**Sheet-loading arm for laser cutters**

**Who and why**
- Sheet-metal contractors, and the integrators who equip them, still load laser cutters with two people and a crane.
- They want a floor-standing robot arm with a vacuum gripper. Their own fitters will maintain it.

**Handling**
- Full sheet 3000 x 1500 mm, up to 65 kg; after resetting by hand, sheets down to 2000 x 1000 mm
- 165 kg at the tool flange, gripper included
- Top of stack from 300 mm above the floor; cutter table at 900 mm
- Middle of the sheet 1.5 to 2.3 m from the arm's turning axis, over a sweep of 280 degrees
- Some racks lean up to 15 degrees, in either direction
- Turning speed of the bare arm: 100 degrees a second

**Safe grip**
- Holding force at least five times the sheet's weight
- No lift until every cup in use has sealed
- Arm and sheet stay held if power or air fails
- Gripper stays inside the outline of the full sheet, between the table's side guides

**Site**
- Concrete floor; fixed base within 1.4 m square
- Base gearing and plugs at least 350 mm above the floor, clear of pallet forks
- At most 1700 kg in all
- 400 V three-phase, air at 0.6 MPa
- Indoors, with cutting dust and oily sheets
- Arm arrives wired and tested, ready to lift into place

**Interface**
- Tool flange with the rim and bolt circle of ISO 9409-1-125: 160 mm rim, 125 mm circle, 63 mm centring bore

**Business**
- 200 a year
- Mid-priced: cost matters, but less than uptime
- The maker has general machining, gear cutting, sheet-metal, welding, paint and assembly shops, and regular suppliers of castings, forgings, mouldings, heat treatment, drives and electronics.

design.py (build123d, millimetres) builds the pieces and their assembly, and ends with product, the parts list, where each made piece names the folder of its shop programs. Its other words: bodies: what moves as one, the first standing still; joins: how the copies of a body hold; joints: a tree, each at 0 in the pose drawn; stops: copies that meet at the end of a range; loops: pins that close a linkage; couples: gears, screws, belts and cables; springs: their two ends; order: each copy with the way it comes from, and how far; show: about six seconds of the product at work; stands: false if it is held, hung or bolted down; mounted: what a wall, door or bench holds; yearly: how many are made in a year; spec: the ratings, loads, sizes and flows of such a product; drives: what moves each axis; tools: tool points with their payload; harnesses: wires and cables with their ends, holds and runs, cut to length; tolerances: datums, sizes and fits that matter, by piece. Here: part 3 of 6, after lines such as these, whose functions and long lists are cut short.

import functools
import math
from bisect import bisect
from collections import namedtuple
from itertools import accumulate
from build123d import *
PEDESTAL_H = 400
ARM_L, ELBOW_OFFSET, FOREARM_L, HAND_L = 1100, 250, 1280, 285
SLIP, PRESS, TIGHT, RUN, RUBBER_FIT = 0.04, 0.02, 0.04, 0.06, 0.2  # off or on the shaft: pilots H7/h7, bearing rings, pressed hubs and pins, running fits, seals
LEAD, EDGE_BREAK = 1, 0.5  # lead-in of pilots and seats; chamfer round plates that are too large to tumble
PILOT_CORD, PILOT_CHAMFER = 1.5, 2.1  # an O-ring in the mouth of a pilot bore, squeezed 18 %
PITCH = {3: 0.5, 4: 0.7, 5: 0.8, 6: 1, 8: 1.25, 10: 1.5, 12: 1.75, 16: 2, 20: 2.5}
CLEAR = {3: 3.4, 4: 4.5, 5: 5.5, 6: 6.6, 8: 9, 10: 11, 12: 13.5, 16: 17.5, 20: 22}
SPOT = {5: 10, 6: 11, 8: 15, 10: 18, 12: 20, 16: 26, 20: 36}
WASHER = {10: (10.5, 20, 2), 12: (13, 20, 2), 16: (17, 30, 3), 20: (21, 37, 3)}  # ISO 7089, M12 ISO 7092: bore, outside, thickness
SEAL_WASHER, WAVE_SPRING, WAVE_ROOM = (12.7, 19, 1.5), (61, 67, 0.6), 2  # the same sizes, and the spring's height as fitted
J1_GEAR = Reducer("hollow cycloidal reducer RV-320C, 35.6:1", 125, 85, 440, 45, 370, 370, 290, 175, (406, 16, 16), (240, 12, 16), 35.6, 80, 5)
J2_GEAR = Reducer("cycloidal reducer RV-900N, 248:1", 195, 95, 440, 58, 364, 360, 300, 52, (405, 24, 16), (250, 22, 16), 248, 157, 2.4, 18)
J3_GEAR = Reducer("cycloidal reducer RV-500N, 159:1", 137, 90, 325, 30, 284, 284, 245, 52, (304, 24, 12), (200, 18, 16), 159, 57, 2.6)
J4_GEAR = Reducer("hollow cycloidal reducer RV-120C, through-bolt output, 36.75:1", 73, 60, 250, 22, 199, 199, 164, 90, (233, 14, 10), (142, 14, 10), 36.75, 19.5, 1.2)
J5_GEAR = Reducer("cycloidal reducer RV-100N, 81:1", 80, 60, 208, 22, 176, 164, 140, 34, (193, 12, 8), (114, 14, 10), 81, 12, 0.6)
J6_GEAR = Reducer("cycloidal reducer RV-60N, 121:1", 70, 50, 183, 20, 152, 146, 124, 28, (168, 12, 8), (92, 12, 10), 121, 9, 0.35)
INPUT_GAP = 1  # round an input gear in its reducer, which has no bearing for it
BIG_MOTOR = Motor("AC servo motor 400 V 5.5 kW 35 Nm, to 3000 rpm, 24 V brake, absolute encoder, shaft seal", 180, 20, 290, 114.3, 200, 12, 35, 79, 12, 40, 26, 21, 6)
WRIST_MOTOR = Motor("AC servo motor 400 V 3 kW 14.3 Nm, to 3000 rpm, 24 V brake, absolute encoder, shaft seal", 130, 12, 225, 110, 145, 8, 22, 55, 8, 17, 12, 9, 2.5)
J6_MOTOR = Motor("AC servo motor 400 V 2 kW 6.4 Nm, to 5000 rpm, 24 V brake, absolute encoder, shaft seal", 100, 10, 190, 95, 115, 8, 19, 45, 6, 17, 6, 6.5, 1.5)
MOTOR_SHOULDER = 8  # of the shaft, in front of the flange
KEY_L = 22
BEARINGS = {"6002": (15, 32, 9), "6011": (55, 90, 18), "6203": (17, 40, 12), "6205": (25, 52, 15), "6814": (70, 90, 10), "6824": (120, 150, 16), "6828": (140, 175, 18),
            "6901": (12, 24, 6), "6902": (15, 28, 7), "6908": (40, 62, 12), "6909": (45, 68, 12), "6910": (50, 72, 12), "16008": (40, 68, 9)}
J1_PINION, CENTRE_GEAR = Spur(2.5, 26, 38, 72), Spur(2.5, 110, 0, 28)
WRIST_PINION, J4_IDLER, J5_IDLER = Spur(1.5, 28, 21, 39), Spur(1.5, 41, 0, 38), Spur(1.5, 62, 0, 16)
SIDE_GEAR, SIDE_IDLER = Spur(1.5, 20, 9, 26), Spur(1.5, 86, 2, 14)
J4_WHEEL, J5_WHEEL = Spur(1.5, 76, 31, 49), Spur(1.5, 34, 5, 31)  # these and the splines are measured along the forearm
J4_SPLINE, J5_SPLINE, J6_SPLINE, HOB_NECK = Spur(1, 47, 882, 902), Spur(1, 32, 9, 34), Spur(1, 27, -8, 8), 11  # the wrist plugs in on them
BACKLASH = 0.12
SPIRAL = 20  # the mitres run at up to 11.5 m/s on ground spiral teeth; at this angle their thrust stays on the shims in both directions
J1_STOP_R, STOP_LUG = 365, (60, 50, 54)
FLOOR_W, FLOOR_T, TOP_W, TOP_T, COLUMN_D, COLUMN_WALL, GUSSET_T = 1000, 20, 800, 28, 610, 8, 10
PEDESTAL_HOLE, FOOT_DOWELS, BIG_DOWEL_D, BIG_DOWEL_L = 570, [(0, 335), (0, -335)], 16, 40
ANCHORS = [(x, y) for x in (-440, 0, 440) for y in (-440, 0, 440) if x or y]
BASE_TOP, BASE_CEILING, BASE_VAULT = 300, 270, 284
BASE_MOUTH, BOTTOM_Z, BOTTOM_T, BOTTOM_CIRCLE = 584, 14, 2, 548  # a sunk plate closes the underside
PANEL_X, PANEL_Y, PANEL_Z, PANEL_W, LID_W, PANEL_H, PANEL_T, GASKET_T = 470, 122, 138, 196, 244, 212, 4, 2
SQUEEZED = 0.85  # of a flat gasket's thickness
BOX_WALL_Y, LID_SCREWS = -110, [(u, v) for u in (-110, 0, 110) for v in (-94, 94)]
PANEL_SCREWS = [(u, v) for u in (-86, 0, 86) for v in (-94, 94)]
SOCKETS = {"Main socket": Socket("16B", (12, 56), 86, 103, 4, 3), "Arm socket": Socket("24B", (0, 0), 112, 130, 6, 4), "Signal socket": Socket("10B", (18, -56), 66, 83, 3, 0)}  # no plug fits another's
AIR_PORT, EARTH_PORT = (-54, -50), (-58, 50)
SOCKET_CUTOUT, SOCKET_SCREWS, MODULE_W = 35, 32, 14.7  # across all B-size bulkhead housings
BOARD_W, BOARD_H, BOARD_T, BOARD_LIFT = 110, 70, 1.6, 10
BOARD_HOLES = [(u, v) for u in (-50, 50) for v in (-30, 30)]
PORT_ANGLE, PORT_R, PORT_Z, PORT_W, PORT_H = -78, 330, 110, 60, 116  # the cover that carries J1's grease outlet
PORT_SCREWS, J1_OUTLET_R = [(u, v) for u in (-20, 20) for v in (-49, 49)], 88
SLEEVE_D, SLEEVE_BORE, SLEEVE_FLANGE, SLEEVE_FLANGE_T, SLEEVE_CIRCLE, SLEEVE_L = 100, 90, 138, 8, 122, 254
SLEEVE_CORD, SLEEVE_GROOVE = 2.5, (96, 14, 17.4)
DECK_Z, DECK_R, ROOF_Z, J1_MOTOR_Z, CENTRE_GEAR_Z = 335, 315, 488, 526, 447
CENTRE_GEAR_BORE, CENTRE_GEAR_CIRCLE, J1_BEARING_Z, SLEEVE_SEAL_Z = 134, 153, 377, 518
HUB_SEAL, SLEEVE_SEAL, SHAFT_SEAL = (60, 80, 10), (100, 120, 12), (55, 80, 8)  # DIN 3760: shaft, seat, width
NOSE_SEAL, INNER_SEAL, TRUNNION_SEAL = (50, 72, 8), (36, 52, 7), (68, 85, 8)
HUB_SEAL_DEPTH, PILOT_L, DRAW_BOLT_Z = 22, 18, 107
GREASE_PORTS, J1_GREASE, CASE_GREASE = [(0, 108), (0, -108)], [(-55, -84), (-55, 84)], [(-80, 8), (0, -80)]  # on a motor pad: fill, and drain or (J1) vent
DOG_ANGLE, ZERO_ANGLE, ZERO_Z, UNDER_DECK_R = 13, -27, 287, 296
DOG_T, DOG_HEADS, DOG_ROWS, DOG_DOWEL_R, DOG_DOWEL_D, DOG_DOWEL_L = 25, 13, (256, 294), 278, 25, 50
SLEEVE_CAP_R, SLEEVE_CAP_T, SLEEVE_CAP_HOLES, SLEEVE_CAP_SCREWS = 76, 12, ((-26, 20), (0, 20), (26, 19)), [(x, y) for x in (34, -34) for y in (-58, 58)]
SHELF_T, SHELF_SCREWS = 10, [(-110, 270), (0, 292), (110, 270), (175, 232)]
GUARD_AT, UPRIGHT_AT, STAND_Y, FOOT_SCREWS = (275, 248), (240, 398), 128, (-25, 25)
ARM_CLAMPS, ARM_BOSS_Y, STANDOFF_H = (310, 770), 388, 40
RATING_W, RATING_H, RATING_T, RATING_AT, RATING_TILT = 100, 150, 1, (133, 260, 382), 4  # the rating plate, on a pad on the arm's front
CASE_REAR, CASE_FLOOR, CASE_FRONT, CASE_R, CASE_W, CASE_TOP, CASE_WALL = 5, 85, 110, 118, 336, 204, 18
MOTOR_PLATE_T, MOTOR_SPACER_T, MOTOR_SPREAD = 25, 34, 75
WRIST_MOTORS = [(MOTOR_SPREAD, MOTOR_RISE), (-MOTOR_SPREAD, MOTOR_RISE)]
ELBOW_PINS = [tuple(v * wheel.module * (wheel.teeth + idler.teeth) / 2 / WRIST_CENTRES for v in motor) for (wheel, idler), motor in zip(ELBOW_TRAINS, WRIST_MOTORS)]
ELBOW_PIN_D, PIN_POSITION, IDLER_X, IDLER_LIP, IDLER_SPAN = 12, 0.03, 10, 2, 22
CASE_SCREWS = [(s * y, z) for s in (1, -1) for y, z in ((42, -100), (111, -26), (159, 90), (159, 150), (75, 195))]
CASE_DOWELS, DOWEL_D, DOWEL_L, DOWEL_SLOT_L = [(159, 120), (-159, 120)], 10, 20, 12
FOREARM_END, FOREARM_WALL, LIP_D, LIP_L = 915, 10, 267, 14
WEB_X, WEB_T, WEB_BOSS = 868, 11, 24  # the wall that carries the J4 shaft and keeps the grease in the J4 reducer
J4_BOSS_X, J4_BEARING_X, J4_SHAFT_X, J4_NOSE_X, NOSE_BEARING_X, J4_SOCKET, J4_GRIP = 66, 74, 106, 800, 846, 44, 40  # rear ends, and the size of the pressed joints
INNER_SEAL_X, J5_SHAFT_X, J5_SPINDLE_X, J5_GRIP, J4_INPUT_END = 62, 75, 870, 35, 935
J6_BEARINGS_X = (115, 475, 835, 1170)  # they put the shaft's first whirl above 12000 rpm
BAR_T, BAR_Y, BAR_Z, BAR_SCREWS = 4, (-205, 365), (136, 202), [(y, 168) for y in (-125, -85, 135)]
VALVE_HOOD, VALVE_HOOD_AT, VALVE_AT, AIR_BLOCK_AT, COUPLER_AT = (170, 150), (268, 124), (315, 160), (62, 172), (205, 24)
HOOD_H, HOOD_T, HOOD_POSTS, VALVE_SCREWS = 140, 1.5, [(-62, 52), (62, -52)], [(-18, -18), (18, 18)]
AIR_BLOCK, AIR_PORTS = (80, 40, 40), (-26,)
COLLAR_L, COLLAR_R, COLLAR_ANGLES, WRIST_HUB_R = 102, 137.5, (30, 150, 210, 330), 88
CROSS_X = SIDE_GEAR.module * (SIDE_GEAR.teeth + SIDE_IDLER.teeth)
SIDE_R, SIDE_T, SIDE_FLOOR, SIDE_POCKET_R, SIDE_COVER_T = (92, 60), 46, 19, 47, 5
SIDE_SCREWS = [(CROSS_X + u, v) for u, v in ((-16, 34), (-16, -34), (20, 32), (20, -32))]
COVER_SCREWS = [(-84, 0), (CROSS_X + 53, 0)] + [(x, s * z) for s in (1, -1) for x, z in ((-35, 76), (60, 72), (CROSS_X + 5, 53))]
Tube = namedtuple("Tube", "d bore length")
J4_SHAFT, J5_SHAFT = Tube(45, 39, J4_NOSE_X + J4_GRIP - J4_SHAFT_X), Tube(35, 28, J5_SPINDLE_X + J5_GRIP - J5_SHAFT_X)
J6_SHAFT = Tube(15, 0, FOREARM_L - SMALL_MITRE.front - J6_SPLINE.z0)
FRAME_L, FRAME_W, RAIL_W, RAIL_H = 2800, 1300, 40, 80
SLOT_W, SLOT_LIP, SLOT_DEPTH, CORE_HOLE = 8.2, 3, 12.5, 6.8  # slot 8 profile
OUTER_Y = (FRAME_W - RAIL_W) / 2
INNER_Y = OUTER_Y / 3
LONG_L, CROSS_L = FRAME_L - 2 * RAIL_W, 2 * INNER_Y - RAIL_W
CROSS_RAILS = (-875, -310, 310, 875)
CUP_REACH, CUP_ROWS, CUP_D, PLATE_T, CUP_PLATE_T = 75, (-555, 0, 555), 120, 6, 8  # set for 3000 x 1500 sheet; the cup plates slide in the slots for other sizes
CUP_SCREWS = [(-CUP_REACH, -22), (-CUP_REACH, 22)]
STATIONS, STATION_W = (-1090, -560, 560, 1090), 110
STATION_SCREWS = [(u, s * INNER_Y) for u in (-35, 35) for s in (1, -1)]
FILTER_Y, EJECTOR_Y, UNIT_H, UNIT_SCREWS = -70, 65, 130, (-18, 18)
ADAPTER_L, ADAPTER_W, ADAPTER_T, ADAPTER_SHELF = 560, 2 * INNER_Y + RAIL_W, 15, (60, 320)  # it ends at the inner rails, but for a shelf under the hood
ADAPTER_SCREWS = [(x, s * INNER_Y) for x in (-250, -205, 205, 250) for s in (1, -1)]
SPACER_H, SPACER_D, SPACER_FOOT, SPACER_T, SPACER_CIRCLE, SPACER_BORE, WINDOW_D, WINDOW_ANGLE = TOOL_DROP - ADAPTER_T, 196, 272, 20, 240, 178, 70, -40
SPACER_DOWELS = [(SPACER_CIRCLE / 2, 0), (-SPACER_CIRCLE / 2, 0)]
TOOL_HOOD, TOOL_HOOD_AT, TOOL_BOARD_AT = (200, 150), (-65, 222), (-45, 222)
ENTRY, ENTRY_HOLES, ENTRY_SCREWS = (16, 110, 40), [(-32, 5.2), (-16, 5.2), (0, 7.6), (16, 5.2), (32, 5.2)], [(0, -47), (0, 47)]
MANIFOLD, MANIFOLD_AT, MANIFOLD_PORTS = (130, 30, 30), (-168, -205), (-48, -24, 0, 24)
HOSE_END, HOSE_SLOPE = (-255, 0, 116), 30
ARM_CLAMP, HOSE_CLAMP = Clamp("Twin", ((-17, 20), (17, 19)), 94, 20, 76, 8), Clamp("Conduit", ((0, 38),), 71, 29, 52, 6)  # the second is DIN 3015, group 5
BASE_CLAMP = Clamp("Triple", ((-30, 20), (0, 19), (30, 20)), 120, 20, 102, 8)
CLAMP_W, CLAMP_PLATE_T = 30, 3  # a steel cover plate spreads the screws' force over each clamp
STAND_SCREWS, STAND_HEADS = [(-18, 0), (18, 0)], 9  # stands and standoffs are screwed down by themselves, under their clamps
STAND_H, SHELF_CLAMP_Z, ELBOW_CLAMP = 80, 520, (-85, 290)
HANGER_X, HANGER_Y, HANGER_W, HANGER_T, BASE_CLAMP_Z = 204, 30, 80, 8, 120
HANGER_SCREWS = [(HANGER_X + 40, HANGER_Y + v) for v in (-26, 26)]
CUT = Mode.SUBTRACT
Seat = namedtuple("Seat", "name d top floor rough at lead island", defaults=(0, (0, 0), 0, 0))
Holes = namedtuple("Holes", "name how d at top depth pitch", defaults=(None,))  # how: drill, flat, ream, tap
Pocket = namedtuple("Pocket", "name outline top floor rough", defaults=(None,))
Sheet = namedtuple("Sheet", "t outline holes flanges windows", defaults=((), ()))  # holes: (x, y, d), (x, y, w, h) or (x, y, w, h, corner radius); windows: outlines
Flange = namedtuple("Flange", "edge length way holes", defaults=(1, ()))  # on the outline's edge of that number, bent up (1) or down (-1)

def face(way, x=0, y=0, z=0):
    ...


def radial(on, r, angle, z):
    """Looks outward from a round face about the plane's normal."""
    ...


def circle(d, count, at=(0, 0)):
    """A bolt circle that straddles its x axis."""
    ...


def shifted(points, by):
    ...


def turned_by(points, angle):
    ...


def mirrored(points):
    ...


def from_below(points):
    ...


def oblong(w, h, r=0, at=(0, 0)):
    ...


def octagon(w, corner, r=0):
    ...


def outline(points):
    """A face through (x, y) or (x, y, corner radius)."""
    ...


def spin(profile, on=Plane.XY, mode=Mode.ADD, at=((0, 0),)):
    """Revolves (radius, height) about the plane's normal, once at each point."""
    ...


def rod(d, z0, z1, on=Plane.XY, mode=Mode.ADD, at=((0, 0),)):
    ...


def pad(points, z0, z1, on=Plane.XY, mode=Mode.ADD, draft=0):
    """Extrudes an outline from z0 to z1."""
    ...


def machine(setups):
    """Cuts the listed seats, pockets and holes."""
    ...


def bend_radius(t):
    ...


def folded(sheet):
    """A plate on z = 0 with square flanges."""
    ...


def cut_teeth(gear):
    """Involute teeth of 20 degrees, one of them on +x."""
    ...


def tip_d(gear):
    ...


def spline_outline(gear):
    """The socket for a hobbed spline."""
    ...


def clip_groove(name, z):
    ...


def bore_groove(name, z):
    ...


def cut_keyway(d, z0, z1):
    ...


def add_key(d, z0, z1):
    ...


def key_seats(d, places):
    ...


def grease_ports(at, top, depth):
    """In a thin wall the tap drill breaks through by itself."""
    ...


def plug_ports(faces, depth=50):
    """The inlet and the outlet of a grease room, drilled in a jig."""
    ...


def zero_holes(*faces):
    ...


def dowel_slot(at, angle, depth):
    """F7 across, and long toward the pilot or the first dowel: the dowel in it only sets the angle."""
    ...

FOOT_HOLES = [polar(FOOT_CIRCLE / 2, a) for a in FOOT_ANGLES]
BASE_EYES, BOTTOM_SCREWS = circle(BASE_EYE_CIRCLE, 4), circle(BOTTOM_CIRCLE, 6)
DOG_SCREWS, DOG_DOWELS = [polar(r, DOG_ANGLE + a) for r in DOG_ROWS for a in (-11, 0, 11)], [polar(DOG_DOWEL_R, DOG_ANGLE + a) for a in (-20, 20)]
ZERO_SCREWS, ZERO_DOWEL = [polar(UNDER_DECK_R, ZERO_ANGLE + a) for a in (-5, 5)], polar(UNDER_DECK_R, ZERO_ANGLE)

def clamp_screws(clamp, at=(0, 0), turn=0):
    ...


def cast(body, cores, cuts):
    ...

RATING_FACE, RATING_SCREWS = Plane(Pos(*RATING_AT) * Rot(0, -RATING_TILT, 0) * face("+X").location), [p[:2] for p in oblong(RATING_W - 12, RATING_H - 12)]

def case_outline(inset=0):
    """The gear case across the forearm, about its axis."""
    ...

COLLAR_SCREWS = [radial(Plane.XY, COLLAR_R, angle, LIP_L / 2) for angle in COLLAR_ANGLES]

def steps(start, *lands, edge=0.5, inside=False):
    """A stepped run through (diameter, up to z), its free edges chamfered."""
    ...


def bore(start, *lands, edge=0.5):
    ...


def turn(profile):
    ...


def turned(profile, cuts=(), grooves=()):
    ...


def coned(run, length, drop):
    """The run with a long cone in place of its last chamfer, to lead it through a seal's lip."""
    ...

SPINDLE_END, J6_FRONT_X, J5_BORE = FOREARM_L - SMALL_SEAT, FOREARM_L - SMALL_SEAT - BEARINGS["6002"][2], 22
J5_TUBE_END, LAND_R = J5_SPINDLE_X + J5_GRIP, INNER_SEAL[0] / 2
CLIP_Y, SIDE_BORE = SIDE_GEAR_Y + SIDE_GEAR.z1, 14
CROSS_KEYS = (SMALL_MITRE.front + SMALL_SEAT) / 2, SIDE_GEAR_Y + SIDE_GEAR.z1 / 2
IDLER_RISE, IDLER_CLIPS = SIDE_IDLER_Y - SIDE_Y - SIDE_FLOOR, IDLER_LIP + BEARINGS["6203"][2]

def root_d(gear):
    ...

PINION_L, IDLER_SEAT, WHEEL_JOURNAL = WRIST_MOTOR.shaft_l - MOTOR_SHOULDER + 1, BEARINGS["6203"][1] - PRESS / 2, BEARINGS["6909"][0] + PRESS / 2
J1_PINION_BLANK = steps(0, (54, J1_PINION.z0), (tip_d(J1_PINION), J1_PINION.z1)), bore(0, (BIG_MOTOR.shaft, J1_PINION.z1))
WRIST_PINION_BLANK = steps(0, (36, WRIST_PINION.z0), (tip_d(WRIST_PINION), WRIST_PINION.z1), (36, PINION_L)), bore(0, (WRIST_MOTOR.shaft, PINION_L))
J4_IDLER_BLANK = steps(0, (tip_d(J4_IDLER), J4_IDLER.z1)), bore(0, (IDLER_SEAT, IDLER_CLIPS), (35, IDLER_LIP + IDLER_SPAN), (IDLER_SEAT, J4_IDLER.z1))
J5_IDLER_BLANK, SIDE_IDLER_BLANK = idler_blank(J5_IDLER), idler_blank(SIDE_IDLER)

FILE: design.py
IDLER_CUTS = [(face("+Z", z=IDLER_CLIPS), [bore_groove("Idler circlip", 0)])]
# The J4 wheel's hub runs in the housing's bearing and seal; its bore holds the J5 wheel's front bearing and the seal between the two shafts.
HUB_CLIP_X, J5_BEARINGS_X = J4_BEARING_X + BEARINGS["6011"][2], (CASE_REAR - BEARINGS["6909"][2], J4_WHEEL.z0)
J5_WHEEL_END, SOCKET_D = J4_WHEEL.z0 + BEARINGS["6909"][2], SHAFT_SEAL[0] - 1
J4_WHEEL_BLANK = (coned(steps(J4_WHEEL.z0, (tip_d(J4_WHEEL), J4_WHEEL.z1), (64, J4_BEARING_X), (SHAFT_SEAL[0] + PRESS / 2, J4_SHAFT_X)), 2, 0.5 + PRESS / 4)
                  + coned(steps(J4_SHAFT_X, (SOCKET_D, J4_SHAFT_X + J4_GRIP)), 4, 1.5)[2:],
                  bore(J4_WHEEL.z0, (BEARINGS["6909"][1] - PRESS / 2, J5_WHEEL_END), (62, J5_WHEEL_END + 2), (INNER_SEAL[1], INNER_SEAL_X), (40, J4_SHAFT_X), (J4_SOCKET, J4_SHAFT_X + J4_GRIP), edge=0.8))
J4_WHEEL_GROOVE = clip_groove("Hub circlip", HUB_CLIP_X)
J5_WHEEL_BLANK = (steps(J5_BEARINGS_X[0], (WHEEL_JOURNAL, J5_WHEEL.z0), (tip_d(J5_WHEEL), J5_WHEEL.z1), (WHEEL_JOURNAL, J5_WHEEL_END), edge=1),
                  bore(J5_BEARINGS_X[0], (38, J5_SPLINE.z0), (root_d(J5_SPLINE), J5_WHEEL_END)))
J4_NOSE_BLANK = (coned(steps(J4_NOSE_X, (SOCKET_D, NOSE_BEARING_X), (NOSE_SEAL[0] + PRESS / 2, WEB_X + 2), edge=0.8), 2, 0.5 + PRESS / 4) + steps(0, (tip_d(J4_SPLINE), J4_SPLINE.z1), edge=1.5)[2:],
                 bore(J4_NOSE_X, (J4_SOCKET, J4_NOSE_X + J4_GRIP), (38, J4_SPLINE.z1), edge=0.8))
J5_TAIL_BLANK = (steps(J5_SPLINE.z0, (tip_d(J5_SPLINE), J5_SPLINE.z1), edge=1.5)[:2] + [(tip_d(J5_SPLINE) / 2, J5_SPLINE.z1 + HOB_NECK + 1), (LAND_R, J5_SPLINE.z1 + HOB_NECK + 3)]
                 + steps(0, (2 * LAND_R, J5_SHAFT_X), (J5_SHAFT.bore + TIGHT, J5_SHAFT_X + J5_GRIP), edge=0.8)[2:], bore(J5_SPLINE.z0, (J5_BORE, J5_SHAFT_X + J5_GRIP)))
J6_TAIL_BLANK = steps(J6_SPLINE.z0, (tip_d(J6_SPLINE), J6_SPLINE.z1), edge=1.5), bore(J6_SPLINE.z0, (J6_SHAFT.d - PRESS, J6_SPLINE.z1))
J4_NECK, J5_NECK = (root_d(J4_SPLINE) - 0.2, J4_SPLINE.z0 - HOB_NECK, J4_SPLINE.z0), (root_d(J5_SPLINE) - 0.2, J5_SPLINE.z1, J5_SPLINE.z1 + HOB_NECK)
SIDE_GEAR_BLANK = steps(0, (25, SIDE_GEAR.z0), (tip_d(SIDE_GEAR), SIDE_GEAR.z1)), bore(0, (SIDE_BORE - PRESS, SIDE_GEAR.z1))
CENTRE_GEAR_L = ROOF_Z + BEARINGS["6824"][2] - CENTRE_GEAR_Z
CENTRE_GEAR_BLANK = (steps(0, (tip_d(CENTRE_GEAR), CENTRE_GEAR.z1), (128, ROOF_Z - CENTRE_GEAR_Z), (BEARINGS["6824"][0] + PRESS / 2, CENTRE_GEAR_L - 1)),
                     bore(0, (CENTRE_GEAR_BORE, 20), (SLEEVE_D + 6, CENTRE_GEAR_L - 1)))
CENTRE_GEAR_CUTS = [(face("+Z", z=CENTRE_GEAR.z1), [Holes("screw holes", "drill", CLEAR[8], circle(CENTRE_GEAR_CIRCLE, 6), 0, CENTRE_GEAR.z1 + 1)])]


def spur(gear, blank, keyed=None, cuts=(), grooves=(), splined=None):
    with BuildPart() as piece:
        add(turned(blank, grooves=grooves))
        cut_teeth(gear)
        if keyed:
            cut_keyway(keyed, blank[1][0][1] - 1, blank[1][-1][1])
        if splined:
            pad(spline_outline(splined), splined.z0 - 1, blank[1][-1][1], mode=CUT)
        machine(cuts)
    return piece.part


def make_j1_pinion():
    return spur(J1_PINION, J1_PINION_BLANK, BIG_MOTOR.shaft)


def make_centre_gear():
    return spur(CENTRE_GEAR, CENTRE_GEAR_BLANK, cuts=CENTRE_GEAR_CUTS)


def make_wrist_pinion():
    return spur(WRIST_PINION, WRIST_PINION_BLANK, WRIST_MOTOR.shaft)


def make_j4_idler():
    return spur(J4_IDLER, J4_IDLER_BLANK)


def make_j5_idler():
    return spur(J5_IDLER, J5_IDLER_BLANK, cuts=IDLER_CUTS)


def make_j4_wheel():
    return spur(J4_WHEEL, J4_WHEEL_BLANK, grooves=[J4_WHEEL_GROOVE])


def make_j5_wheel():
    return spur(J5_WHEEL, J5_WHEEL_BLANK, splined=J5_SPLINE)


def make_j4_nose():
    return spur(J4_SPLINE, J4_NOSE_BLANK, grooves=[J4_NECK])


def make_j5_tail():
    return spur(J5_SPLINE, J5_TAIL_BLANK, grooves=[J5_NECK])


def make_j6_tail():
    return spur(J6_SPLINE, J6_TAIL_BLANK, J6_SHAFT.d)


def make_side_gear():
    return spur(SIDE_GEAR, SIDE_GEAR_BLANK, SIDE_BORE)


def make_idler_gear():
    return spur(SIDE_IDLER, SIDE_IDLER_BLANK, cuts=IDLER_CUTS)


# ================================================================ the moulded cover of the J4 reducer, in two halves
COLLAR_OUTSIDE = [(COLLAR_R, 1), (COLLAR_R, 20), (121, 58), (118, 84), (114, 90), (98, COLLAR_L - 1), (WRIST_HUB_R + 2, COLLAR_L)]
COLLAR_INSIDE = [(LIP_D / 2 + 0.05, 0.5), (LIP_D / 2 + 0.05, 21), (118, 57), (115, 83), (112, 88), (97, COLLAR_L - 4), (WRIST_HUB_R + 2, COLLAR_L - 3)]
COLLAR_CUTS = [(on, [Holes("screw hole", "drill", CLEAR[4], [(0, 0)], 0, 6)]) for on in COLLAR_SCREWS[:2]]


def wrist_collar_body():
    with BuildPart() as body:
        add(Solid.revolve(Plane.XZ * outline(COLLAR_OUTSIDE + COLLAR_INSIDE[::-1]), 180, Axis.Z))
    return body.part


def make_wrist_collar():
    return cast(wrist_collar_body(), [], COLLAR_CUTS)


# ================================================================ pieces sawn from stock
COLUMN, HOOD_POST = Tube(COLUMN_D, COLUMN_D - 2 * COLUMN_WALL, PEDESTAL_H - FLOOR_T - TOP_T), Tube(12, 0, HOOD_H - HOOD_T)

# What is ground on the long shafts, as (radius, z) at both ends of each face: the pressed ends of J4's; on J6's the lead-ins, and the play for the bonded bearings.
J4_GROUND = [[((J4_SOCKET + TIGHT) / 2, z) for z in span] for span in ((0, J4_GRIP + 2), (J4_SHAFT.length - J4_GRIP - 2, J4_SHAFT.length))]
J6_GROUND = [[(J6_SHAFT.d / 2 - drop, z) for drop, z in ends]
             for ends in (((0.4, 0), (0, 2)), ((RUN / 2, KEY_L + 6), (RUN / 2, J6_BEARINGS_X[-1])), ((0, J6_SHAFT.length - 2), (0.4, J6_SHAFT.length)))]
J6_KEYS = FOREARM_L - CROSS_KEYS[0] - J6_SPLINE.z0, KEY_L / 2 + 2  # for the mitre gear and for the tail
POST_THREADS = [(on, [Holes("thread", "tap", 5, [(0, 0)], 0, 16)]) for on in (face("-Z"), face("+Z", z=HOOD_POST.length))]


def tube(size, cuts=()):
    with BuildPart() as piece:
        rod(size.d, 0, size.length)
        if size.bore:
            rod(size.bore, 0, size.length, mode=CUT)
        machine(cuts)
    return piece.part


def make_column():
    return tube(COLUMN)


def ground(size, faces, cuts=()):
    with BuildPart() as piece:
        add(tube(size, cuts))
        for start, finish in faces:
            spin([start, finish, (size.d, finish[1]), (size.d, start[1])], mode=CUT)
    return piece.part


def make_j4_shaft():
    return ground(J4_SHAFT, J4_GROUND)


def make_j5_shaft():
    return tube(J5_SHAFT)


def make_j6_shaft():
    return ground(J6_SHAFT, J6_GROUND, key_seats(J6_SHAFT.d, J6_KEYS))


def make_hood_post():
    return tube(HOOD_POST, POST_THREADS)


def block(size, cuts):
    with BuildPart() as piece:
        pad(oblong(*size[:2]), 0, size[2])
        machine(cuts)
    return piece.part


def make_stop_lug():
    return block(STOP_LUG, [])


CABLE_STAND, ARM_STANDOFF = (ARM_CLAMP.length, CLAMP_W, STAND_H), (ARM_CLAMP.length, CLAMP_W, STANDOFF_H)


def stand_cuts(size):
    return [(face("+Z", z=size[2]), [Holes("counterbores", "flat", SPOT[8], STAND_SCREWS, 0, STAND_HEADS), Holes("screw holes", "drill", CLEAR[8], STAND_SCREWS, -STAND_HEADS, size[2] - STAND_HEADS + 0.1),
                                     Holes("clamp threads", "tap", 8, clamp_screws(ARM_CLAMP), 0, 20)])]


def make_cable_stand():
    return block(CABLE_STAND, stand_cuts(CABLE_STAND))


def make_arm_standoff():
    return block(ARM_STANDOFF, stand_cuts(ARM_STANDOFF))


def block_screws(size):
    return [(s * 12, s * (size[1] / 2 - 6)) for s in (1, -1)]


def air_cuts(size, ports):
    """Ports on top, joined by a gallery with a port at its mouth."""
    length, _, h = size
    return [(face("+X", length / 2, 0, h - 20), [Holes("gallery", "drill", 9, [(0, 0)], 0, length / 2 - ports[0] + 4), Holes("end port", "tap", 12, [(0, 0)], 0, 11, 1)]),
            (face("+Z", z=h), [Holes("ports", "tap", 12, [(x, 0) for x in ports], 0, 14, 1), Holes("screw holes", "drill", CLEAR[5], block_screws(size), 0, h + 1)])]


def make_air_block():
    return block(AIR_BLOCK, air_cuts(AIR_BLOCK, AIR_PORTS))


def make_manifold():
    return block(MANIFOLD, air_cuts(MANIFOLD, MANIFOLD_PORTS))


def rail_section():
    """Outline and voids of the light 40 x 80 profile about its middle: six slots, two core holes."""
    a, deep = RAIL_W / 2, RAIL_W / 2 - SLOT_DEPTH
    half = [(SLOT_W / 2, a), (SLOT_W / 2, a - SLOT_LIP), (11, a - SLOT_LIP), (11, 12.6), (5.9, deep)]
    slot = half + [(-u, v) for u, v in half[::-1]]
    upper = [(v, a - u) for u, v in slot] + [(a, 2 * a - 1.5), (a - 1.5, 2 * a)] + [(u, a + v) for u, v in slot] + [(1.5 - a, 2 * a), (-a, 2 * a - 1.5)] + [(-v, a + u) for u, v in slot]
    middle = [(17.8, 6.8), (11.6, 6.8), (5.9, 12.5), (-5.9, 12.5), (-11.6, 6.8), (-17.8, 6.8)]
    corners = [[p[:2] for p in oblong(5, 5, 0, (s * 15.5, t * 35.5))] for s in (1, -1) for t in (1, -1)]
    return upper + [(-u, -v) for u, v in upper], [middle + [(-u, -v) for u, v in middle], *corners]


CORES = [(0, RAIL_H / 4), (0, -RAIL_H / 4)]


def rail_threads(length):
    return [(face(way, s * length / 2), [Holes("end threads", "tap", 8, CORES, 0, 22)]) for way, s in (("+X", 1), ("-X", -1))]


def rail_holes(places):
    at = [(x, z) for x in places for _, z in CORES]
    on = face("-Y", y=-RAIL_W / 2)
    return [(on, [Holes("head ways", "flat", 14, at, 0, SLOT_DEPTH)]), (on, [Holes("screw holes", "drill", 8.5, at, -SLOT_DEPTH, RAIL_W - SLOT_DEPTH + 1)])]


LONG_RAILS = (-OUTER_Y, -INNER_Y, INNER_Y, OUTER_Y)


def rail(length, cuts):
    outer, voids = rail_section()
    with BuildPart() as piece:
        pad(outer, -length / 2, length / 2, face("+X"))
        for void in voids:
            pad(void, -length / 2, length / 2, face("+X"), CUT)
        rod(CORE_HOLE, -length / 2, length / 2, face("+X"), CUT, CORES)
        machine(cuts)
    return piece.part


def make_long_rail():
    return rail(LONG_L, rail_holes(CROSS_RAILS) + rail_threads(LONG_L))


def make_end_rail():
    return rail(FRAME_W, rail_holes(LONG_RAILS))


def make_cross_rail():
    return rail(CROSS_L, rail_threads(CROSS_L))


# ================================================================ milled pieces
SPACER_SPIGOT, SPIGOT_L = 60, 6


def ring_seat(size, relief, depth):
    """G7, for an outer ring that slides."""
    return [Seat("bearing relief", relief, 0, -depth - 1), Seat("bearing seat", BEARINGS[size][1] + PRESS, 0, -depth, relief, lead=LEAD)]


def slab(points, t, cuts):
    with BuildPart() as piece:
        pad(points, 0, t)
        machine(cuts)
    return piece.part


MOTOR_PLATE_CUTS = [(face("+Z", z=MOTOR_PLATE_T), [*(Seat("motor pilot", WRIST_MOTOR.pilot, 0, -8, at=place, lead=PILOT_CHAMFER) for place in WRIST_MOTORS),
                                                   *(Seat("pinion way", 56, -8, -MOTOR_PLATE_T - 0.5, at=place) for place in WRIST_MOTORS), Seat("spacer pilot", SPACER_SPIGOT, 0, -MOTOR_PLATE_T - 0.5, lead=PILOT_CHAMFER)]),
                    (face("-Z"), [*ring_seat("6909", 62, BEARINGS["6909"][2] + WAVE_ROOM), Holes("dowel hole", "ream", DOWEL_D, from_below(CASE_DOWELS)[:1], 0, 11),
                                  dowel_slot(from_below(CASE_DOWELS)[1], 0, 9), Holes("pin holes", "ream", ELBOW_PIN_D, from_below(mirrored(ELBOW_PINS)), 0, 9)])]
MOTOR_PLATE_DRILLING = [(face("+Z", z=MOTOR_PLATE_T), [
    Holes("motor threads", "tap", 8, circle(J6_MOTOR.circle, 4) + [p for place in WRIST_MOTORS for p in circle(WRIST_MOTOR.circle, 4, place)], 0, 17),
    Holes("screw holes", "drill", CLEAR[8], CASE_SCREWS, 0, MOTOR_PLATE_T + 0.5), *grease_ports(CASE_GREASE, 0, MOTOR_PLATE_T + 0.5)])]


def make_motor_plate():
    return slab(case_outline(), MOTOR_PLATE_T, MOTOR_PLATE_CUTS + MOTOR_PLATE_DRILLING)


MOTOR_SPACER = oblong(J6_MOTOR.square + 2, J6_MOTOR.square + 2, 8), MOTOR_SPACER_T + SPIGOT_L
MOTOR_SPACER_CUTS = [(face("+Z", z=MOTOR_SPACER[1]), [Seat("coupling way", 48, 0, -MOTOR_SPACER[1] - 0.5), Seat("motor pilot", J6_MOTOR.pilot, 0, -8, 48, lead=PILOT_CHAMFER),
                                                      Holes("screw holes", "drill", CLEAR[8], circle(J6_MOTOR.circle, 4), 0, MOTOR_SPACER_T + 0.5)]),
                     (face("-Z"), [Seat("spigot", 146, 0, -SPIGOT_L, lead=LEAD, island=SPACER_SPIGOT - 2 * RUN)])]


def make_motor_spacer():
    return slab(*MOTOR_SPACER, MOTOR_SPACER_CUTS)


def side_outline():
    """Two rounds joined by their tangents."""
    big, small = SIDE_R
    corner = math.tan(math.pi / 4 + math.asin((big - small) / CROSS_X) / 2)
    return [(-big, -big * corner, big), (CROSS_X + small, -small / corner, small), (CROSS_X + small, small / corner, small), (-big, big * corner, big)]


def side_room():
    """A round at each end and a larger one for the idler, joined by their tangents."""
    r, middle = SIDE_POCKET_R, tip_d(SIDE_IDLER) / 2 + 2
    lean = math.asin((middle - r) / (CROSS_X / 2))
    corner = r * math.tan(math.pi / 4 - lean / 2)
    half = [(-r, -corner, r), (CROSS_X / 2, -middle / math.cos(lean), middle), (CROSS_X + r, -corner, r)]
    return half + [(x, -y, radius) for x, y, radius in half[::-1]]


SIDE_PORTS = [radial(Plane.XY, SIDE_R[0], 145, SIDE_FLOOR + 13), radial(face("+Z", CROSS_X), SIDE_R[1], 45, SIDE_FLOOR + 13)]  # grease ports
SIDE_CASE_DRILLING = plug_ports(SIDE_PORTS[:1]) + plug_ports(SIDE_PORTS[1:], 0)
SIDE_CASE_CUTS = [(face("+Z", z=SIDE_T), [Pocket("gear room", side_room(), 0, SIDE_FLOOR - SIDE_T),
                                          Seat("trunnion way", 82, SIDE_FLOOR - SIDE_T, -SIDE_T - 0.5), Seat("shaft way", 46, SIDE_FLOOR - SIDE_T, -SIDE_T - 0.5, at=(CROSS_X, 0)),
                                          Seat("seal seat", TRUNNION_SEAL[1], SIDE_FLOOR - SIDE_T, SIDE_FLOOR - SIDE_T - TRUNNION_SEAL[2], 82, lead=LEAD / 2),
                                          Holes("counterbores", "flat", SPOT[8], SIDE_SCREWS, SIDE_FLOOR - SIDE_T, 8), Holes("screw holes", "drill", CLEAR[8], SIDE_SCREWS, SIDE_FLOOR - SIDE_T - 8, SIDE_FLOOR - 7.5),
                                          Holes("idler pin", "ream", 16, [(CROSS_X / 2, 0)], SIDE_FLOOR - SIDE_T, SIDE_FLOOR + 2), Holes("cover threads", "tap", 5, COVER_SCREWS, 0, 14)]),
                  (face("-Z"), ring_seat("6814", 82, BEARINGS["6814"][2]))]


def make_side_case():
    return slab(side_outline(), SIDE_T, SIDE_CASE_CUTS + SIDE_CASE_DRILLING)


# ================================================================ plates and bent sheet
def holes(points, d):
    return [(x, y, d) for x, y in points]


def tapped(t, *groups):
    """Threads through a plate; groups: (thread, places)."""
    return [(face("+Z", z=t), [Holes("threads", "tap", m, at, 0, t + 2 * PITCH[m]) for m, at in groups])]


def reamed(t, d, places):
    return [(face("+Z", z=t), [Holes("dowel holes", "ream", d, places, 0, t + 2)])]


def plate(sheet, cuts=()):
    with BuildPart() as piece:
        add(folded(sheet))
        machine(cuts)
    return piece.part


def dressed_plate(sheet, cuts=(), openings=()):
    """Both edges are broken round its outline and its open holes."""
    with BuildPart() as piece:
        add(folded(sheet))
        flats = piece.faces().filter_by(Plane.XY)
        rims = [edge for edge in flats.edges().filter_by(GeomType.CIRCLE) if edge.is_closed and any(math.isclose(2 * edge.radius, d) for *_, d in openings)]
        chamfer([edge for flat in flats for edge in flat.outer_wire().edges()] + rims, EDGE_BREAK)
        machine(cuts)
    return piece.part


FLOOR_PLATE = Sheet(FLOOR_T, oblong(FLOOR_W, FLOOR_W, 40), holes(ANCHORS, 24) + [(0, 0, PEDESTAL_HOLE)])
TOP_PLATE = Sheet(TOP_T, octagon(TOP_W, 70, 20), [(0, 0, PEDESTAL_HOLE)])  # faced after welding
TOP_PLATE_CUTS = tapped(TOP_T, (20, FOOT_HOLES)) + reamed(TOP_T, BIG_DOWEL_D, FOOT_DOWELS)
GUSSET = Sheet(GUSSET_T, [(15, 0), (240, 0), (240, 30), (150, COLUMN.length), (15, COLUMN.length), (0, COLUMN.length - 15), (0, 15)], [])


def make_floor_plate():
    return dressed_plate(FLOOR_PLATE)


def make_top_plate():
    return dressed_plate(TOP_PLATE, TOP_PLATE_CUTS)


def make_gusset():
    return plate(GUSSET)


def socket_screws(socket):
    return [p[:2] for p in oblong(socket.screws, SOCKET_SCREWS)]


SOCKET_HOLES = [p for socket in SOCKETS.values() for p in shifted(socket_screws(socket), socket.at)]
PANEL = Sheet(PANEL_T, oblong(PANEL_W, PANEL_H, 8), holes(PANEL_SCREWS, CLEAR[6]) + [(*socket.at, socket.cutout, SOCKET_CUTOUT) for socket in SOCKETS.values()] + [(*AIR_PORT, 20.5)])
PANEL_CUTS = tapped(PANEL_T, (4, SOCKET_HOLES), (6, [EARTH_PORT]))
PORT_COVER = Sheet(PANEL_T, oblong(PORT_W, PORT_H, 5), holes(PORT_SCREWS, CLEAR[5]) + [(0, 0, 12.5)])
LID = Sheet(PANEL_T, oblong(LID_W, PANEL_H, 8), holes(LID_SCREWS, CLEAR[6]))
BOTTOM_PLATE = Sheet(BOTTOM_T, oblong(BASE_MOUTH - 8, BASE_MOUTH - 8, BASE_MOUTH / 2 - 4), holes(BOTTOM_SCREWS, CLEAR[6]))
RATING_PLATE = Sheet(RATING_T, oblong(RATING_W, RATING_H, 4), holes(RATING_SCREWS, CLEAR[3]))
PANEL_GASKET, LID_GASKET = (Sheet(GASKET_T, oblong(w, PANEL_H, 8), holes(at, CLEAR[6]) + [(0, 0, w - 44, PANEL_H - 42)]) for w, at in ((PANEL_W, PANEL_SCREWS), (LID_W, LID_SCREWS)))


def make_connector_panel():
    return plate(PANEL, PANEL_CUTS)


def make_base_lid():
    return plate(LID)


def make_bottom_plate():
    return plate(BOTTOM_PLATE)


def make_rating_plate():
    return plate(RATING_PLATE)


def make_port_cover():
    return plate(PORT_COVER)


def make_panel_gasket():
    return plate(PANEL_GASKET)


def make_lid_gasket():
    return plate(LID_GASKET)


DOG_TIP = J1_STOP_R + STOP_LUG[0] / 2 + 10
DOG = Sheet(DOG_T, [(DOG_TIP, -40, 8), (DOG_TIP, 40, 8), (280, 138, 8), (222, 128, 8), (238, 0, 200), (222, -128, 8), (280, -138, 8)], [])
DOG_CUTS = [(face("-Z"), [Holes("counterbores", "flat", SPOT[12], turned_by(DOG_SCREWS, -DOG_ANGLE), 0, DOG_HEADS),
                          Holes("screw holes", "drill", CLEAR[12], turned_by(DOG_SCREWS, -DOG_ANGLE), -DOG_HEADS, DOG_T - DOG_HEADS + 0.5)])]
DOG_REAMING = reamed(DOG_T, DOG_DOWEL_D, turned_by(DOG_DOWELS, -DOG_ANGLE))
ZERO_MARK = Sheet(4, [(DECK_R - 7, -44), (DECK_R - 7, 44), (276, 44, 6), (276, -44, 6)], holes(turned_by(ZERO_SCREWS, -ZERO_ANGLE), CLEAR[10]), [Flange(0, 52, -1)])
ZERO_MARK_CUTS = reamed(ZERO_MARK.t, DOWEL_D, [(UNDER_DECK_R, 0)]) + zero_holes(face("+X", DECK_R - 7 + 2 * ZERO_MARK.t, 0, ZERO_Z - DECK_Z + ZERO_MARK.t))


def make_stop_dog():
    return plate(DOG, DOG_CUTS + DOG_REAMING)


def make_zero_mark():
    return plate(ZERO_MARK, ZERO_MARK_CUTS)


HANGER_BEND = bend_radius(HANGER_T) + HANGER_T
HANGER_SIDE = [(HANGER_W / 2, BASE_VAULT - HANGER_BEND), (HANGER_W / 2, 200, 30), (CLAMP_W / 2 + 2, BASE_CLAMP_Z - BASE_CLAMP.length / 2 - 4, 8)]
HANGER = Sheet(HANGER_T, HANGER_SIDE[:1] + [(-u, *rest) for u, *rest in HANGER_SIDE] + HANGER_SIDE[:0:-1], [],
               [Flange(0, 36, 1, [(y - HANGER_Y, x - HANGER_X - HANGER_BEND, CLEAR[8]) for x, y in HANGER_SCREWS])])
HANGER_CUTS = tapped(HANGER_T, (8, clamp_screws(BASE_CLAMP, (0, BASE_CLAMP_Z), 90)))
# Two halves close the mouth of the cable sleeve and grip the three trunks, which so never touch its rim.
SLEEVE_CAP = Sheet(SLEEVE_CAP_T, [(0, -SLEEVE_CAP_R), (SLEEVE_CAP_R, -SLEEVE_CAP_R, 60), (SLEEVE_CAP_R, SLEEVE_CAP_R, 60), (0, SLEEVE_CAP_R),
                                  *(p for y, d in SLEEVE_CAP_HOLES[::-1] for p in ((0, y + d / 2), (d / 2, y + d / 2, d / 2), (d / 2, y - d / 2, d / 2), (0, y - d / 2)))], holes(SLEEVE_CAP_SCREWS[:2], CLEAR[5]))


def make_cable_hanger():
    return plate(HANGER, HANGER_CUTS)


def make_sleeve_cap():
    return plate(SLEEVE_CAP)


GUARD_SCREWS, UPRIGHT_SCREWS = [(26, v) for v in FOOT_SCREWS], [(u, -30) for u in FOOT_SCREWS]
SHELF = Sheet(SHELF_T, [(-140, 226, 8), (0, 268, 250), (165, 204, 20), (322, 196, 15), (322, 426, 25), (-60, 426, 60), (-140, 330, 40)], holes(SHELF_SCREWS, CLEAR[10]))
SHELF_CUTS = tapped(SHELF_T, (8, shifted(GUARD_SCREWS, GUARD_AT) + shifted(UPRIGHT_SCREWS, UPRIGHT_AT)))
GUARD = Sheet(6, [(0, 42), (0, -42), (44, -42, 6), (44, 42, 6)], holes(GUARD_SCREWS, CLEAR[8]), [Flange(0, 146)])
UPRIGHT = Sheet(10, [(56, 0), (-56, 0), (-56, -50, 8), (56, -50, 8)], holes(UPRIGHT_SCREWS, CLEAR[8]), [Flange(0, SHELF_CLAMP_Z - DECK_Z - 2)])
UPRIGHT_FACE = face("+Y", 0, bend_radius(UPRIGHT.t) + UPRIGHT.t, SHELF_CLAMP_Z - DECK_Z)
UPRIGHT_CUTS = [(UPRIGHT_FACE, [Holes("clamp threads", "tap", 8, clamp_screws(ARM_CLAMP), 0, UPRIGHT.t + 3)])]


def make_cable_shelf():
    return dressed_plate(SHELF, SHELF_CUTS)


def make_cable_guard():
    return plate(GUARD)


def make_cable_upright():
    return plate(UPRIGHT, UPRIGHT_CUTS)


BAR = Sheet(BAR_T, [(BAR_Y[1], BAR_Z[1]), (BAR_Y[0], BAR_Z[1]), (BAR_Y[0], BAR_Z[0], 10), (178, BAR_Z[0], 10), (178, 6, 8), (ELBOW_CLAMP[1] - 40, 6), (ELBOW_CLAMP[1] - 40, 0),
                    (ELBOW_CLAMP[1] + 40, 0), (ELBOW_CLAMP[1] + 40, 6), (BAR_Y[1], 6, 8)],
            holes(BAR_SCREWS, CLEAR[8]) + holes(shifted(HOOD_POSTS, VALVE_HOOD_AT) + shifted(VALVE_SCREWS, VALVE_AT) + shifted(block_screws(AIR_BLOCK), AIR_BLOCK_AT), CLEAR[5]) + [(*VALVE_AT, 24), (*COUPLER_AT, 12.5)],
            [Flange(0, 34), Flange(6, CASE_FRONT - ELBOW_CLAMP[0] + 48, -1)])
BAR_CLAMP_FACE = Plane((ELBOW_CLAMP[1], -2 * BAR_T, ELBOW_CLAMP[0] - CASE_FRONT), x_dir=(0, 0, 1), z_dir=(0, -1, 0))
BAR_CUTS = [(BAR_CLAMP_FACE, [Holes("clamp screws", "drill", CLEAR[8], clamp_screws(ARM_CLAMP), 0, BAR_T + 1)])]


def make_service_bar():
    return plate(BAR, BAR_CUTS)


def hood(size, top_holes=(), end_holes=()):
    """Its top lies on z = 0, and four walls hang from it."""
    walls = [Flange(k, HOOD_H - 2 * HOOD_T - 0.5, -1, end_holes if k == 3 else ()) for k in range(4)]
    return Sheet(HOOD_T, oblong(size[0] - 4 * HOOD_T, size[1] - 4 * HOOD_T), list(top_holes), walls)


VALVE_HOOD_SHEET = hood(VALVE_HOOD, holes(mirrored(HOOD_POSTS), CLEAR[5]) + [(VALVE_HOOD_AT[0] - VALVE_AT[0], VALVE_AT[1] - VALVE_HOOD_AT[1], 24)])
LAMP_WINDOW = (26, 3, 72, 68)  # over the board's lamps
PANE = Sheet(3, oblong(LAMP_WINDOW[2] + 20, LAMP_WINDOW[3] + 20, 5), [])
TOOL_HOOD_SHEET = hood(TOOL_HOOD, holes(HOOD_POSTS, CLEAR[5]) + [LAMP_WINDOW], [(0, HOOD_H - 2 * HOOD_T, ENTRY[1] + 2, 2 * ENTRY[2] + 2)])


def make_valve_hood():
    return plate(VALVE_HOOD_SHEET)


def make_tool_hood():
    return plate(TOOL_HOOD_SHEET)


def make_hood_pane():
    return plate(PANE)


SIDE_COVER = Sheet(SIDE_COVER_T, side_outline(), holes(COVER_SCREWS, CLEAR[5]))
SIDE_GASKET = Sheet(1, side_outline(), SIDE_COVER.holes, windows=[side_room()])
SIDE_COVER_Z = SIDE_T + SQUEEZED * SIDE_GASKET.t
HOSE_BRACKET_AT, HOSE_BRACKET_SCREWS = (HOSE_END[0], HOSE_CLAMP.height + bend_radius(6) + 6), [(-8, 28), (42, 28)]
ENTRY_AT = (TOOL_HOOD_AT[0] - TOOL_HOOD[0] / 2 - 6, TOOL_HOOD_AT[1])
ADAPTER_EDGE = [(-ADAPTER_L / 2, -ADAPTER_W / 2, 20), (ADAPTER_L / 2, -ADAPTER_W / 2, 20), (ADAPTER_L / 2, ADAPTER_W / 2, 20),
                (ADAPTER_SHELF[0], ADAPTER_W / 2, 30), (*ADAPTER_SHELF, 30), (-ADAPTER_L / 2, ADAPTER_SHELF[1], 40)]
ADAPTER_OPENINGS = holes([(-214, -50)] + [(206, y) for y in (-120, 0, 120)], 96)  # lightening holes
ADAPTER = Sheet(ADAPTER_T, ADAPTER_EDGE, [(0, 0, SPACER_BORE)] + ADAPTER_OPENINGS)
ADAPTER_CUTS = [*reamed(ADAPTER_T, DOWEL_D, turned_by(SPACER_DOWELS, WINDOW_ANGLE)),
                *tapped(ADAPTER_T, (10, turned_by(circle(SPACER_CIRCLE, 8), WINDOW_ANGLE)), (8, shifted(HOSE_BRACKET_SCREWS, HOSE_BRACKET_AT)),
                        (5, shifted(turned_by(block_screws(MANIFOLD), 90), MANIFOLD_AT) + shifted(ENTRY_SCREWS, ENTRY_AT))),
                (face("+Z", z=ADAPTER_T), [Holes("board threads", "tap", 3, shifted(BOARD_HOLES, TOOL_BOARD_AT), 0, 8), Holes("rail screws", "drill", CLEAR[8], ADAPTER_SCREWS, 0, ADAPTER_T + 1),
                                           Holes("post screws", "drill", CLEAR[5], shifted(HOOD_POSTS, TOOL_HOOD_AT), 0, ADAPTER_T + 1)])]
STATION_PLATE = Sheet(PLATE_T, oblong(STATION_W, 2 * INNER_Y + RAIL_W, 8), holes(STATION_SCREWS, CLEAR[8]) + holes([(u, y) for u in UNIT_SCREWS for y in (FILTER_Y, EJECTOR_Y)], CLEAR[5]))
CUP_PLATE = Sheet(CUP_PLATE_T, [(-CUP_REACH - 20, -38, 6), (20 - CUP_REACH, -38, 20), (22, -22, 14), (22, 22, 14), (20 - CUP_REACH, 38, 20), (-CUP_REACH - 20, 38, 6)], holes(CUP_SCREWS, CLEAR[8]) + [(0, 0, 20.5)])
HOSE_BRACKET = Sheet(6, [(-45, 0), (60, 0), (60, 45, 8), (-45, 45, 8)], holes(HOSE_BRACKET_SCREWS, CLEAR[8]), [Flange(0, HOSE_END[2] + 8)])
HOSE_BRACKET_FACE = Plane(face("-Y", 0, -bend_radius(6) - 6, HOSE_END[2] - ADAPTER_T).location * Rot(0, 0, 90 - HOSE_SLOPE))
HOSE_BRACKET_CUTS = [(HOSE_BRACKET_FACE, [Holes("clamp threads", "tap", 6, clamp_screws(HOSE_CLAMP), 0, 8)])]


def make_side_cover():
    return plate(SIDE_COVER)


def make_side_gasket():
    return plate(SIDE_GASKET)


def make_adapter_plate():
    return dressed_plate(ADAPTER, ADAPTER_CUTS, ADAPTER_OPENINGS)


def make_station_plate():
    return dressed_plate(STATION_PLATE)


def make_cup_plate():
    return plate(CUP_PLATE)


def make_hose_bracket():
    return plate(HOSE_BRACKET, HOSE_BRACKET_CUTS)


BOARD = Sheet(BOARD_T, oblong(BOARD_W, BOARD_H), holes(BOARD_HOLES, 3.2))


def make_encoder_board():
    return plate(BOARD)


def make_tool_board():
    return plate(BOARD)


# ================================================================ bought units
def main_bearings(gear, play, mode):
    """The two angular-contact rows between a reducer's case and carrier."""
    r, deep = gear.carrier / 2, gear.carrier / 30 + play
    for z in (-14 - gear.carrier / 20, 2 + gear.carrier / 20 - gear.length):
        spin([(r - 1, z - deep - 1), (r + deep, z), (r - 1, z + deep + 1)], mode=mode)


def reducer_case(gear):
    """The output face lies on z = 0 and looks up."""
    d, count, m = gear.case
    r, front, ring = (gear.pilot - SLIP) / 2, gear.flange_t - gear.seat, -gear.seat - 8
    with BuildPart() as piece:
        spin([(gear.carrier / 2 + 0.03, -gear.length), (r - LEAD, -gear.length), (r, LEAD - gear.length), (r, ring - 2), (r - 2.4, ring - 2), (r - 2.4, ring + 2), (r, ring + 2), (r, -gear.seat),
              (gear.flange_d / 2, -gear.seat), (gear.flange_d / 2, front), (gear.nose / 2, front), (gear.nose / 2, -12), (gear.carrier / 2 + 0.03, -12)])
        main_bearings(gear, RUN, CUT)
        rod(CLEAR[m], -gear.seat, front, mode=CUT, at=circle(d, count))
        if gear.sunk:
            rod(SPOT[m], front - gear.sunk, front, mode=CUT, at=circle(d, count))
    return piece.part


def reducer_carrier(gear, *lands, through=False):
    """lands: of a hollow unit's bore, from its rear, where the bearing of the centre gear sits."""
    d, count, m = gear.output
    with BuildPart() as piece:
        turn((steps(-gear.length, (gear.carrier - SLIP, 0), edge=LEAD), bore(-gear.length, *(lands or [(gear.input, 0)]))))
        main_bearings(gear, 0, Mode.ADD)
        rod(CLEAR[m] if through else m, -gear.length if through else -2 * m - 4, 0, mode=CUT, at=circle(d, count))
        if through:
            rod(SPOT[m], -gear.length, 10 - gear.length, mode=CUT, at=circle(d, count))
    return piece.part


J4_LEDGE = J4_INPUT_END - FOREARM_END - J4_GEAR.seat
J1_BORE = (J1_GEAR.input - PRESS, BASE_TOP - J1_BEARING_Z), (165, BASE_TOP - J1_BEARING_Z + 3), (128, 0)
J4_BORE = (J4_GEAR.input - PRESS, J4_LEDGE), (84, J4_LEDGE + 2), (71, 0)


def motor_input(gear, motor_face):
    """The input gear, from the flange of a motor that is that far behind the output face; a draw bolt holds it on the keyed shaft."""
    rear, tip = motor_face - gear.length - 2, motor_face - gear.length / 2
    socket = BIG_MOTOR.shaft_l + 2
    with BuildPart() as piece:
        turn((coned(steps(MOTOR_SHOULDER, (HUB_SEAL[0], rear)), 6, 2.5) + [(gear.input / 2 - INPUT_GAP, rear)] + steps(rear, (gear.input - 2 * INPUT_GAP, tip), edge=1.5)[2:],
              bore(MOTOR_SHOULDER, (BIG_MOTOR.shaft, socket), (CLEAR[12], DRAW_BOLT_Z), (SPOT[12], tip))))
        cut_keyway(BIG_MOTOR.shaft, 0, socket)
    return piece.part


def j1_input():
    end, (journal, _, width), tip = BASE_TOP - CENTRE_GEAR_Z, BEARINGS["6828"], BASE_TOP - J1_BEARING_Z
    with BuildPart() as piece:
        turn((steps(end - 6, (CENTRE_GEAR_BORE - SLIP, end), (J1_GEAR.input - 2 * INPUT_GAP, tip - width - 4), (journal + 10, tip - width), (journal + PRESS / 2, tip)), bore(end - 6, (126, tip))))
        rod(8, end, end + 18, mode=CUT, at=circle(CENTRE_GEAR_CIRCLE, 6))
    return piece.part

def j4_input():
    """The hollow centre gear, measured along the forearm, with its spline socket and a seat for the seal on the J5 spindle."""
    (journal, _, width), mouth = BEARINGS["6814"], J4_SPLINE.z0 - 4
    with BuildPart() as piece:
        turn((steps(mouth, (62, J4_SPLINE.z1 + 2), (J4_GEAR.input - 2 * INPUT_GAP, J4_INPUT_END - width - 2), (journal + 6, J4_INPUT_END - width), (journal + PRESS / 2, J4_INPUT_END)),
              bore(mouth, (tip_d(J4_SPLINE) + 2, mouth + 3), (38, J4_INPUT_END - INNER_SEAL[2]), (INNER_SEAL[1], J4_INPUT_END))))
        pad(spline_outline(J4_SPLINE), mouth, J4_SPLINE.z1 + 2, mode=CUT)
    return piece.part


PILOT_D, _, PILOT_W = BEARINGS["6901"]


def mitre_input(gear, mitre, out, rear=None):
    """The input gear, from the apex of its mitre gear. It has a journal beyond the output face, and may have one behind the apex."""
    start = (rear - PILOT_W, (PILOT_D + PRESS / 2, rear), (mitre.bore - 0.2, mitre.front)) if rear else (mitre.front,)
    with BuildPart() as piece:
        turn((steps(*start, (mitre.bore, mitre.back), (gear.input - 2 * INPUT_GAP, out - 4), (PILOT_D + 3, out), (PILOT_D + PRESS / 2, out + PILOT_W), edge=0.3), []))
        add_key(mitre.bore, mitre.front + 2.5, mitre.back - 2.5)
    return piece.part


def motor_sockets(motor):
    """Mouths of the power and the encoder socket, on the motor's +x side."""
    return (motor.square / 2 + 20, 0, 78 - motor.length), (motor.square / 2 + 6, 0, 22 - motor.length)


def stator(motor):
    """The flange lies on z = 0, and the shaft points up."""
    w, brake = motor.square, 50 - motor.length
    flute = w - math.sqrt(2) * (motor.circle / 2 - 1.4 * motor.screw)
    with BuildPart() as piece:
        pad(octagon(w, w * 0.07), -motor.flange_t, 0)
        pad(octagon(w - 4, flute - 4, 4), brake, -motor.flange_t)
        for z0, z1 in ((-motor.flange_t - 22, -motor.flange_t), (brake, brake + 56)):  # end shield, brake housing
            pad(octagon(w, flute, 4), z0, z1)
        spin([(0, -motor.length), (0.36 * w, -motor.length, 10), (0.4 * w, brake), (0, brake)])
        spin([(0, 0), ((motor.pilot - SLIP) / 2, 0), ((motor.pilot - SLIP) / 2, 4), (motor.pilot / 2 - 1, 5), (0, 5)])
        for (x, _, z), d in zip(motor_sockets(motor), (motor.plug + 2, 16)):
            rod(d, 0, x, face("+X", z=z))
        rod(0.5 * w + 1, brake, -25, mode=CUT)
        rod(motor.shaft + 5.1, -25, 5, mode=CUT)
        rod(CLEAR[motor.screw], -motor.flange_t, 0, mode=CUT, at=circle(motor.circle, 4))
    return piece.part


def rotor(motor):
    with BuildPart() as piece:
        turn((steps(50.2 - motor.length, (0.5 * motor.square, -25.2), (motor.shaft + 5, MOTOR_SHOULDER), (motor.shaft - PRESS, motor.shaft_l)), []))
        add_key(motor.shaft, MOTOR_SHOULDER + 6, motor.shaft_l - 4)
        rod(motor.tip, motor.shaft_l - 2.5 * motor.tip, motor.shaft_l, mode=CUT)
    return piece.part


def mitre_gear(m):
    """Spiral teeth on a 45 degree cone whose apex is the origin; the middle of one tooth and the keyway are on +x."""
    r, s = m.module * m.teeth / 2, math.sqrt(0.5)
    inner = 1 - m.face * s / r
    spot = lambda rise, scale=1.0: ((r + rise * m.module * s) * scale, (r - rise * m.module * s) * scale)
    half = lambda rise: m.module * (math.pi / 4 + rise * math.tan(math.radians(20)) + 1.5 * rise ** 2 / m.teeth) + BACKLASH / 2
    rises = [(1.2, 1), (0, 1), (-1.25, 1), (-1.25, -1), (0, -1), (1.2, -1)]
    twist = lambda scale: Rot(0, 0, m.hand * math.degrees(math.tan(math.radians(SPIRAL)) / s * math.log(2 * scale / (1 + inner))))
    gap = Solid.make_loft([twist(f) * Wire.make_polygon([(spot(k, f)[0], side * half(k) * f, spot(k, f)[1]) for k, side in rises]) for f in (inner - 0.02, (1 + inner) / 2, 1.02)])
    with BuildPart() as piece:
        heel, toe = spot(-2), spot(-1.5, inner)
        hub = steps(heel[1], (2 * heel[0], heel[1]), *filter(None, [m.shoulder]), (m.hub, m.back))[4:]
        spin([(toe[0] - 2, m.front), toe, spot(1, inner), spot(1), heel, *hub, *bore(m.front, (m.bore - PRESS, m.back))[::-1]])
        add([Rot(0, 0, (k + 0.5) * 360 / m.teeth) * gap for k in range(m.teeth)], mode=CUT)
        cut_keyway(m.bore, 0, m.back)
    return piece.part


def ring(bore_d, d, z0, z1):
    with BuildPart() as piece:
        spin([(bore_d / 2, z0), (d / 2, z0), (d / 2, z1), (bore_d / 2, z1)])
    return piece.part


def bearing(size, outer):
    """Balls and seals are drawn with the outer ring, a little below its faces; the balls run in the inner ring's groove."""
    bore_d, d, width = BEARINGS[size]
    race, rim, floor = ((bore_d + k * (d - bore_d)) / 2 for k in (0.32, 0.72, 0.18))
    groove = [(race, 0.3 * width), (floor, width / 2), (race, 0.7 * width)]
    if not outer:
        return turned(([(race, 0), *groove, (race, width)], [(bore_d / 2, 0), (bore_d / 2, width)]))
    balls = shifted([(race, 0.3), *groove, (race, width - 0.3)], (0.05, 0))
    return turned(([(d / 2, 0), (d / 2, width)], [(rim, 0), (rim, 0.3), *balls, (rim, width - 0.3), (rim, width)]))


def lip_seal(size):
    r, seat, w = size[0] / 2, (size[1] + RUBBER_FIT) / 2, size[2]
    with BuildPart() as piece:
        spin([(r + 1, 0), (seat, 0), (seat, w), (seat - 2, w), (seat - 2, 2), (r + 3, 2), (r + 2.5, w - 1), (r - 0.2, w - 2), (r - 0.2, w - 3), (r + 1, 2)])
    return piece.part


def o_ring(bore_d, cord):
    with BuildPart() as piece:
        Torus((bore_d + cord) / 2, cord / 2)
    return piece.part


O_RINGS = {f"{name} O-ring": (gear.pilot - 5.4, 3) for name, gear in (("J1", J1_GEAR), ("J2", J2_GEAR), ("J3", J3_GEAR), ("J4", J4_GEAR), ("Wrist", J5_GEAR), ("J6", J6_GEAR))}
O_RINGS |= {f"{name} O-ring": (math.floor(d), PILOT_CORD) for name, d in (("Main motor", BIG_MOTOR.pilot), ("Wrist motor", WRIST_MOTOR.pilot), ("Flange motor", J6_MOTOR.pilot), ("Spigot", SPACER_SPIGOT))}
O_RINGS |= {"Sleeve O-ring": (SLEEVE_GROOVE[0] - 0.5, SLEEVE_CORD)}


def washer(m):
    bore_d, d, t = WASHER[m]
    return ring(bore_d, d, 0, t)
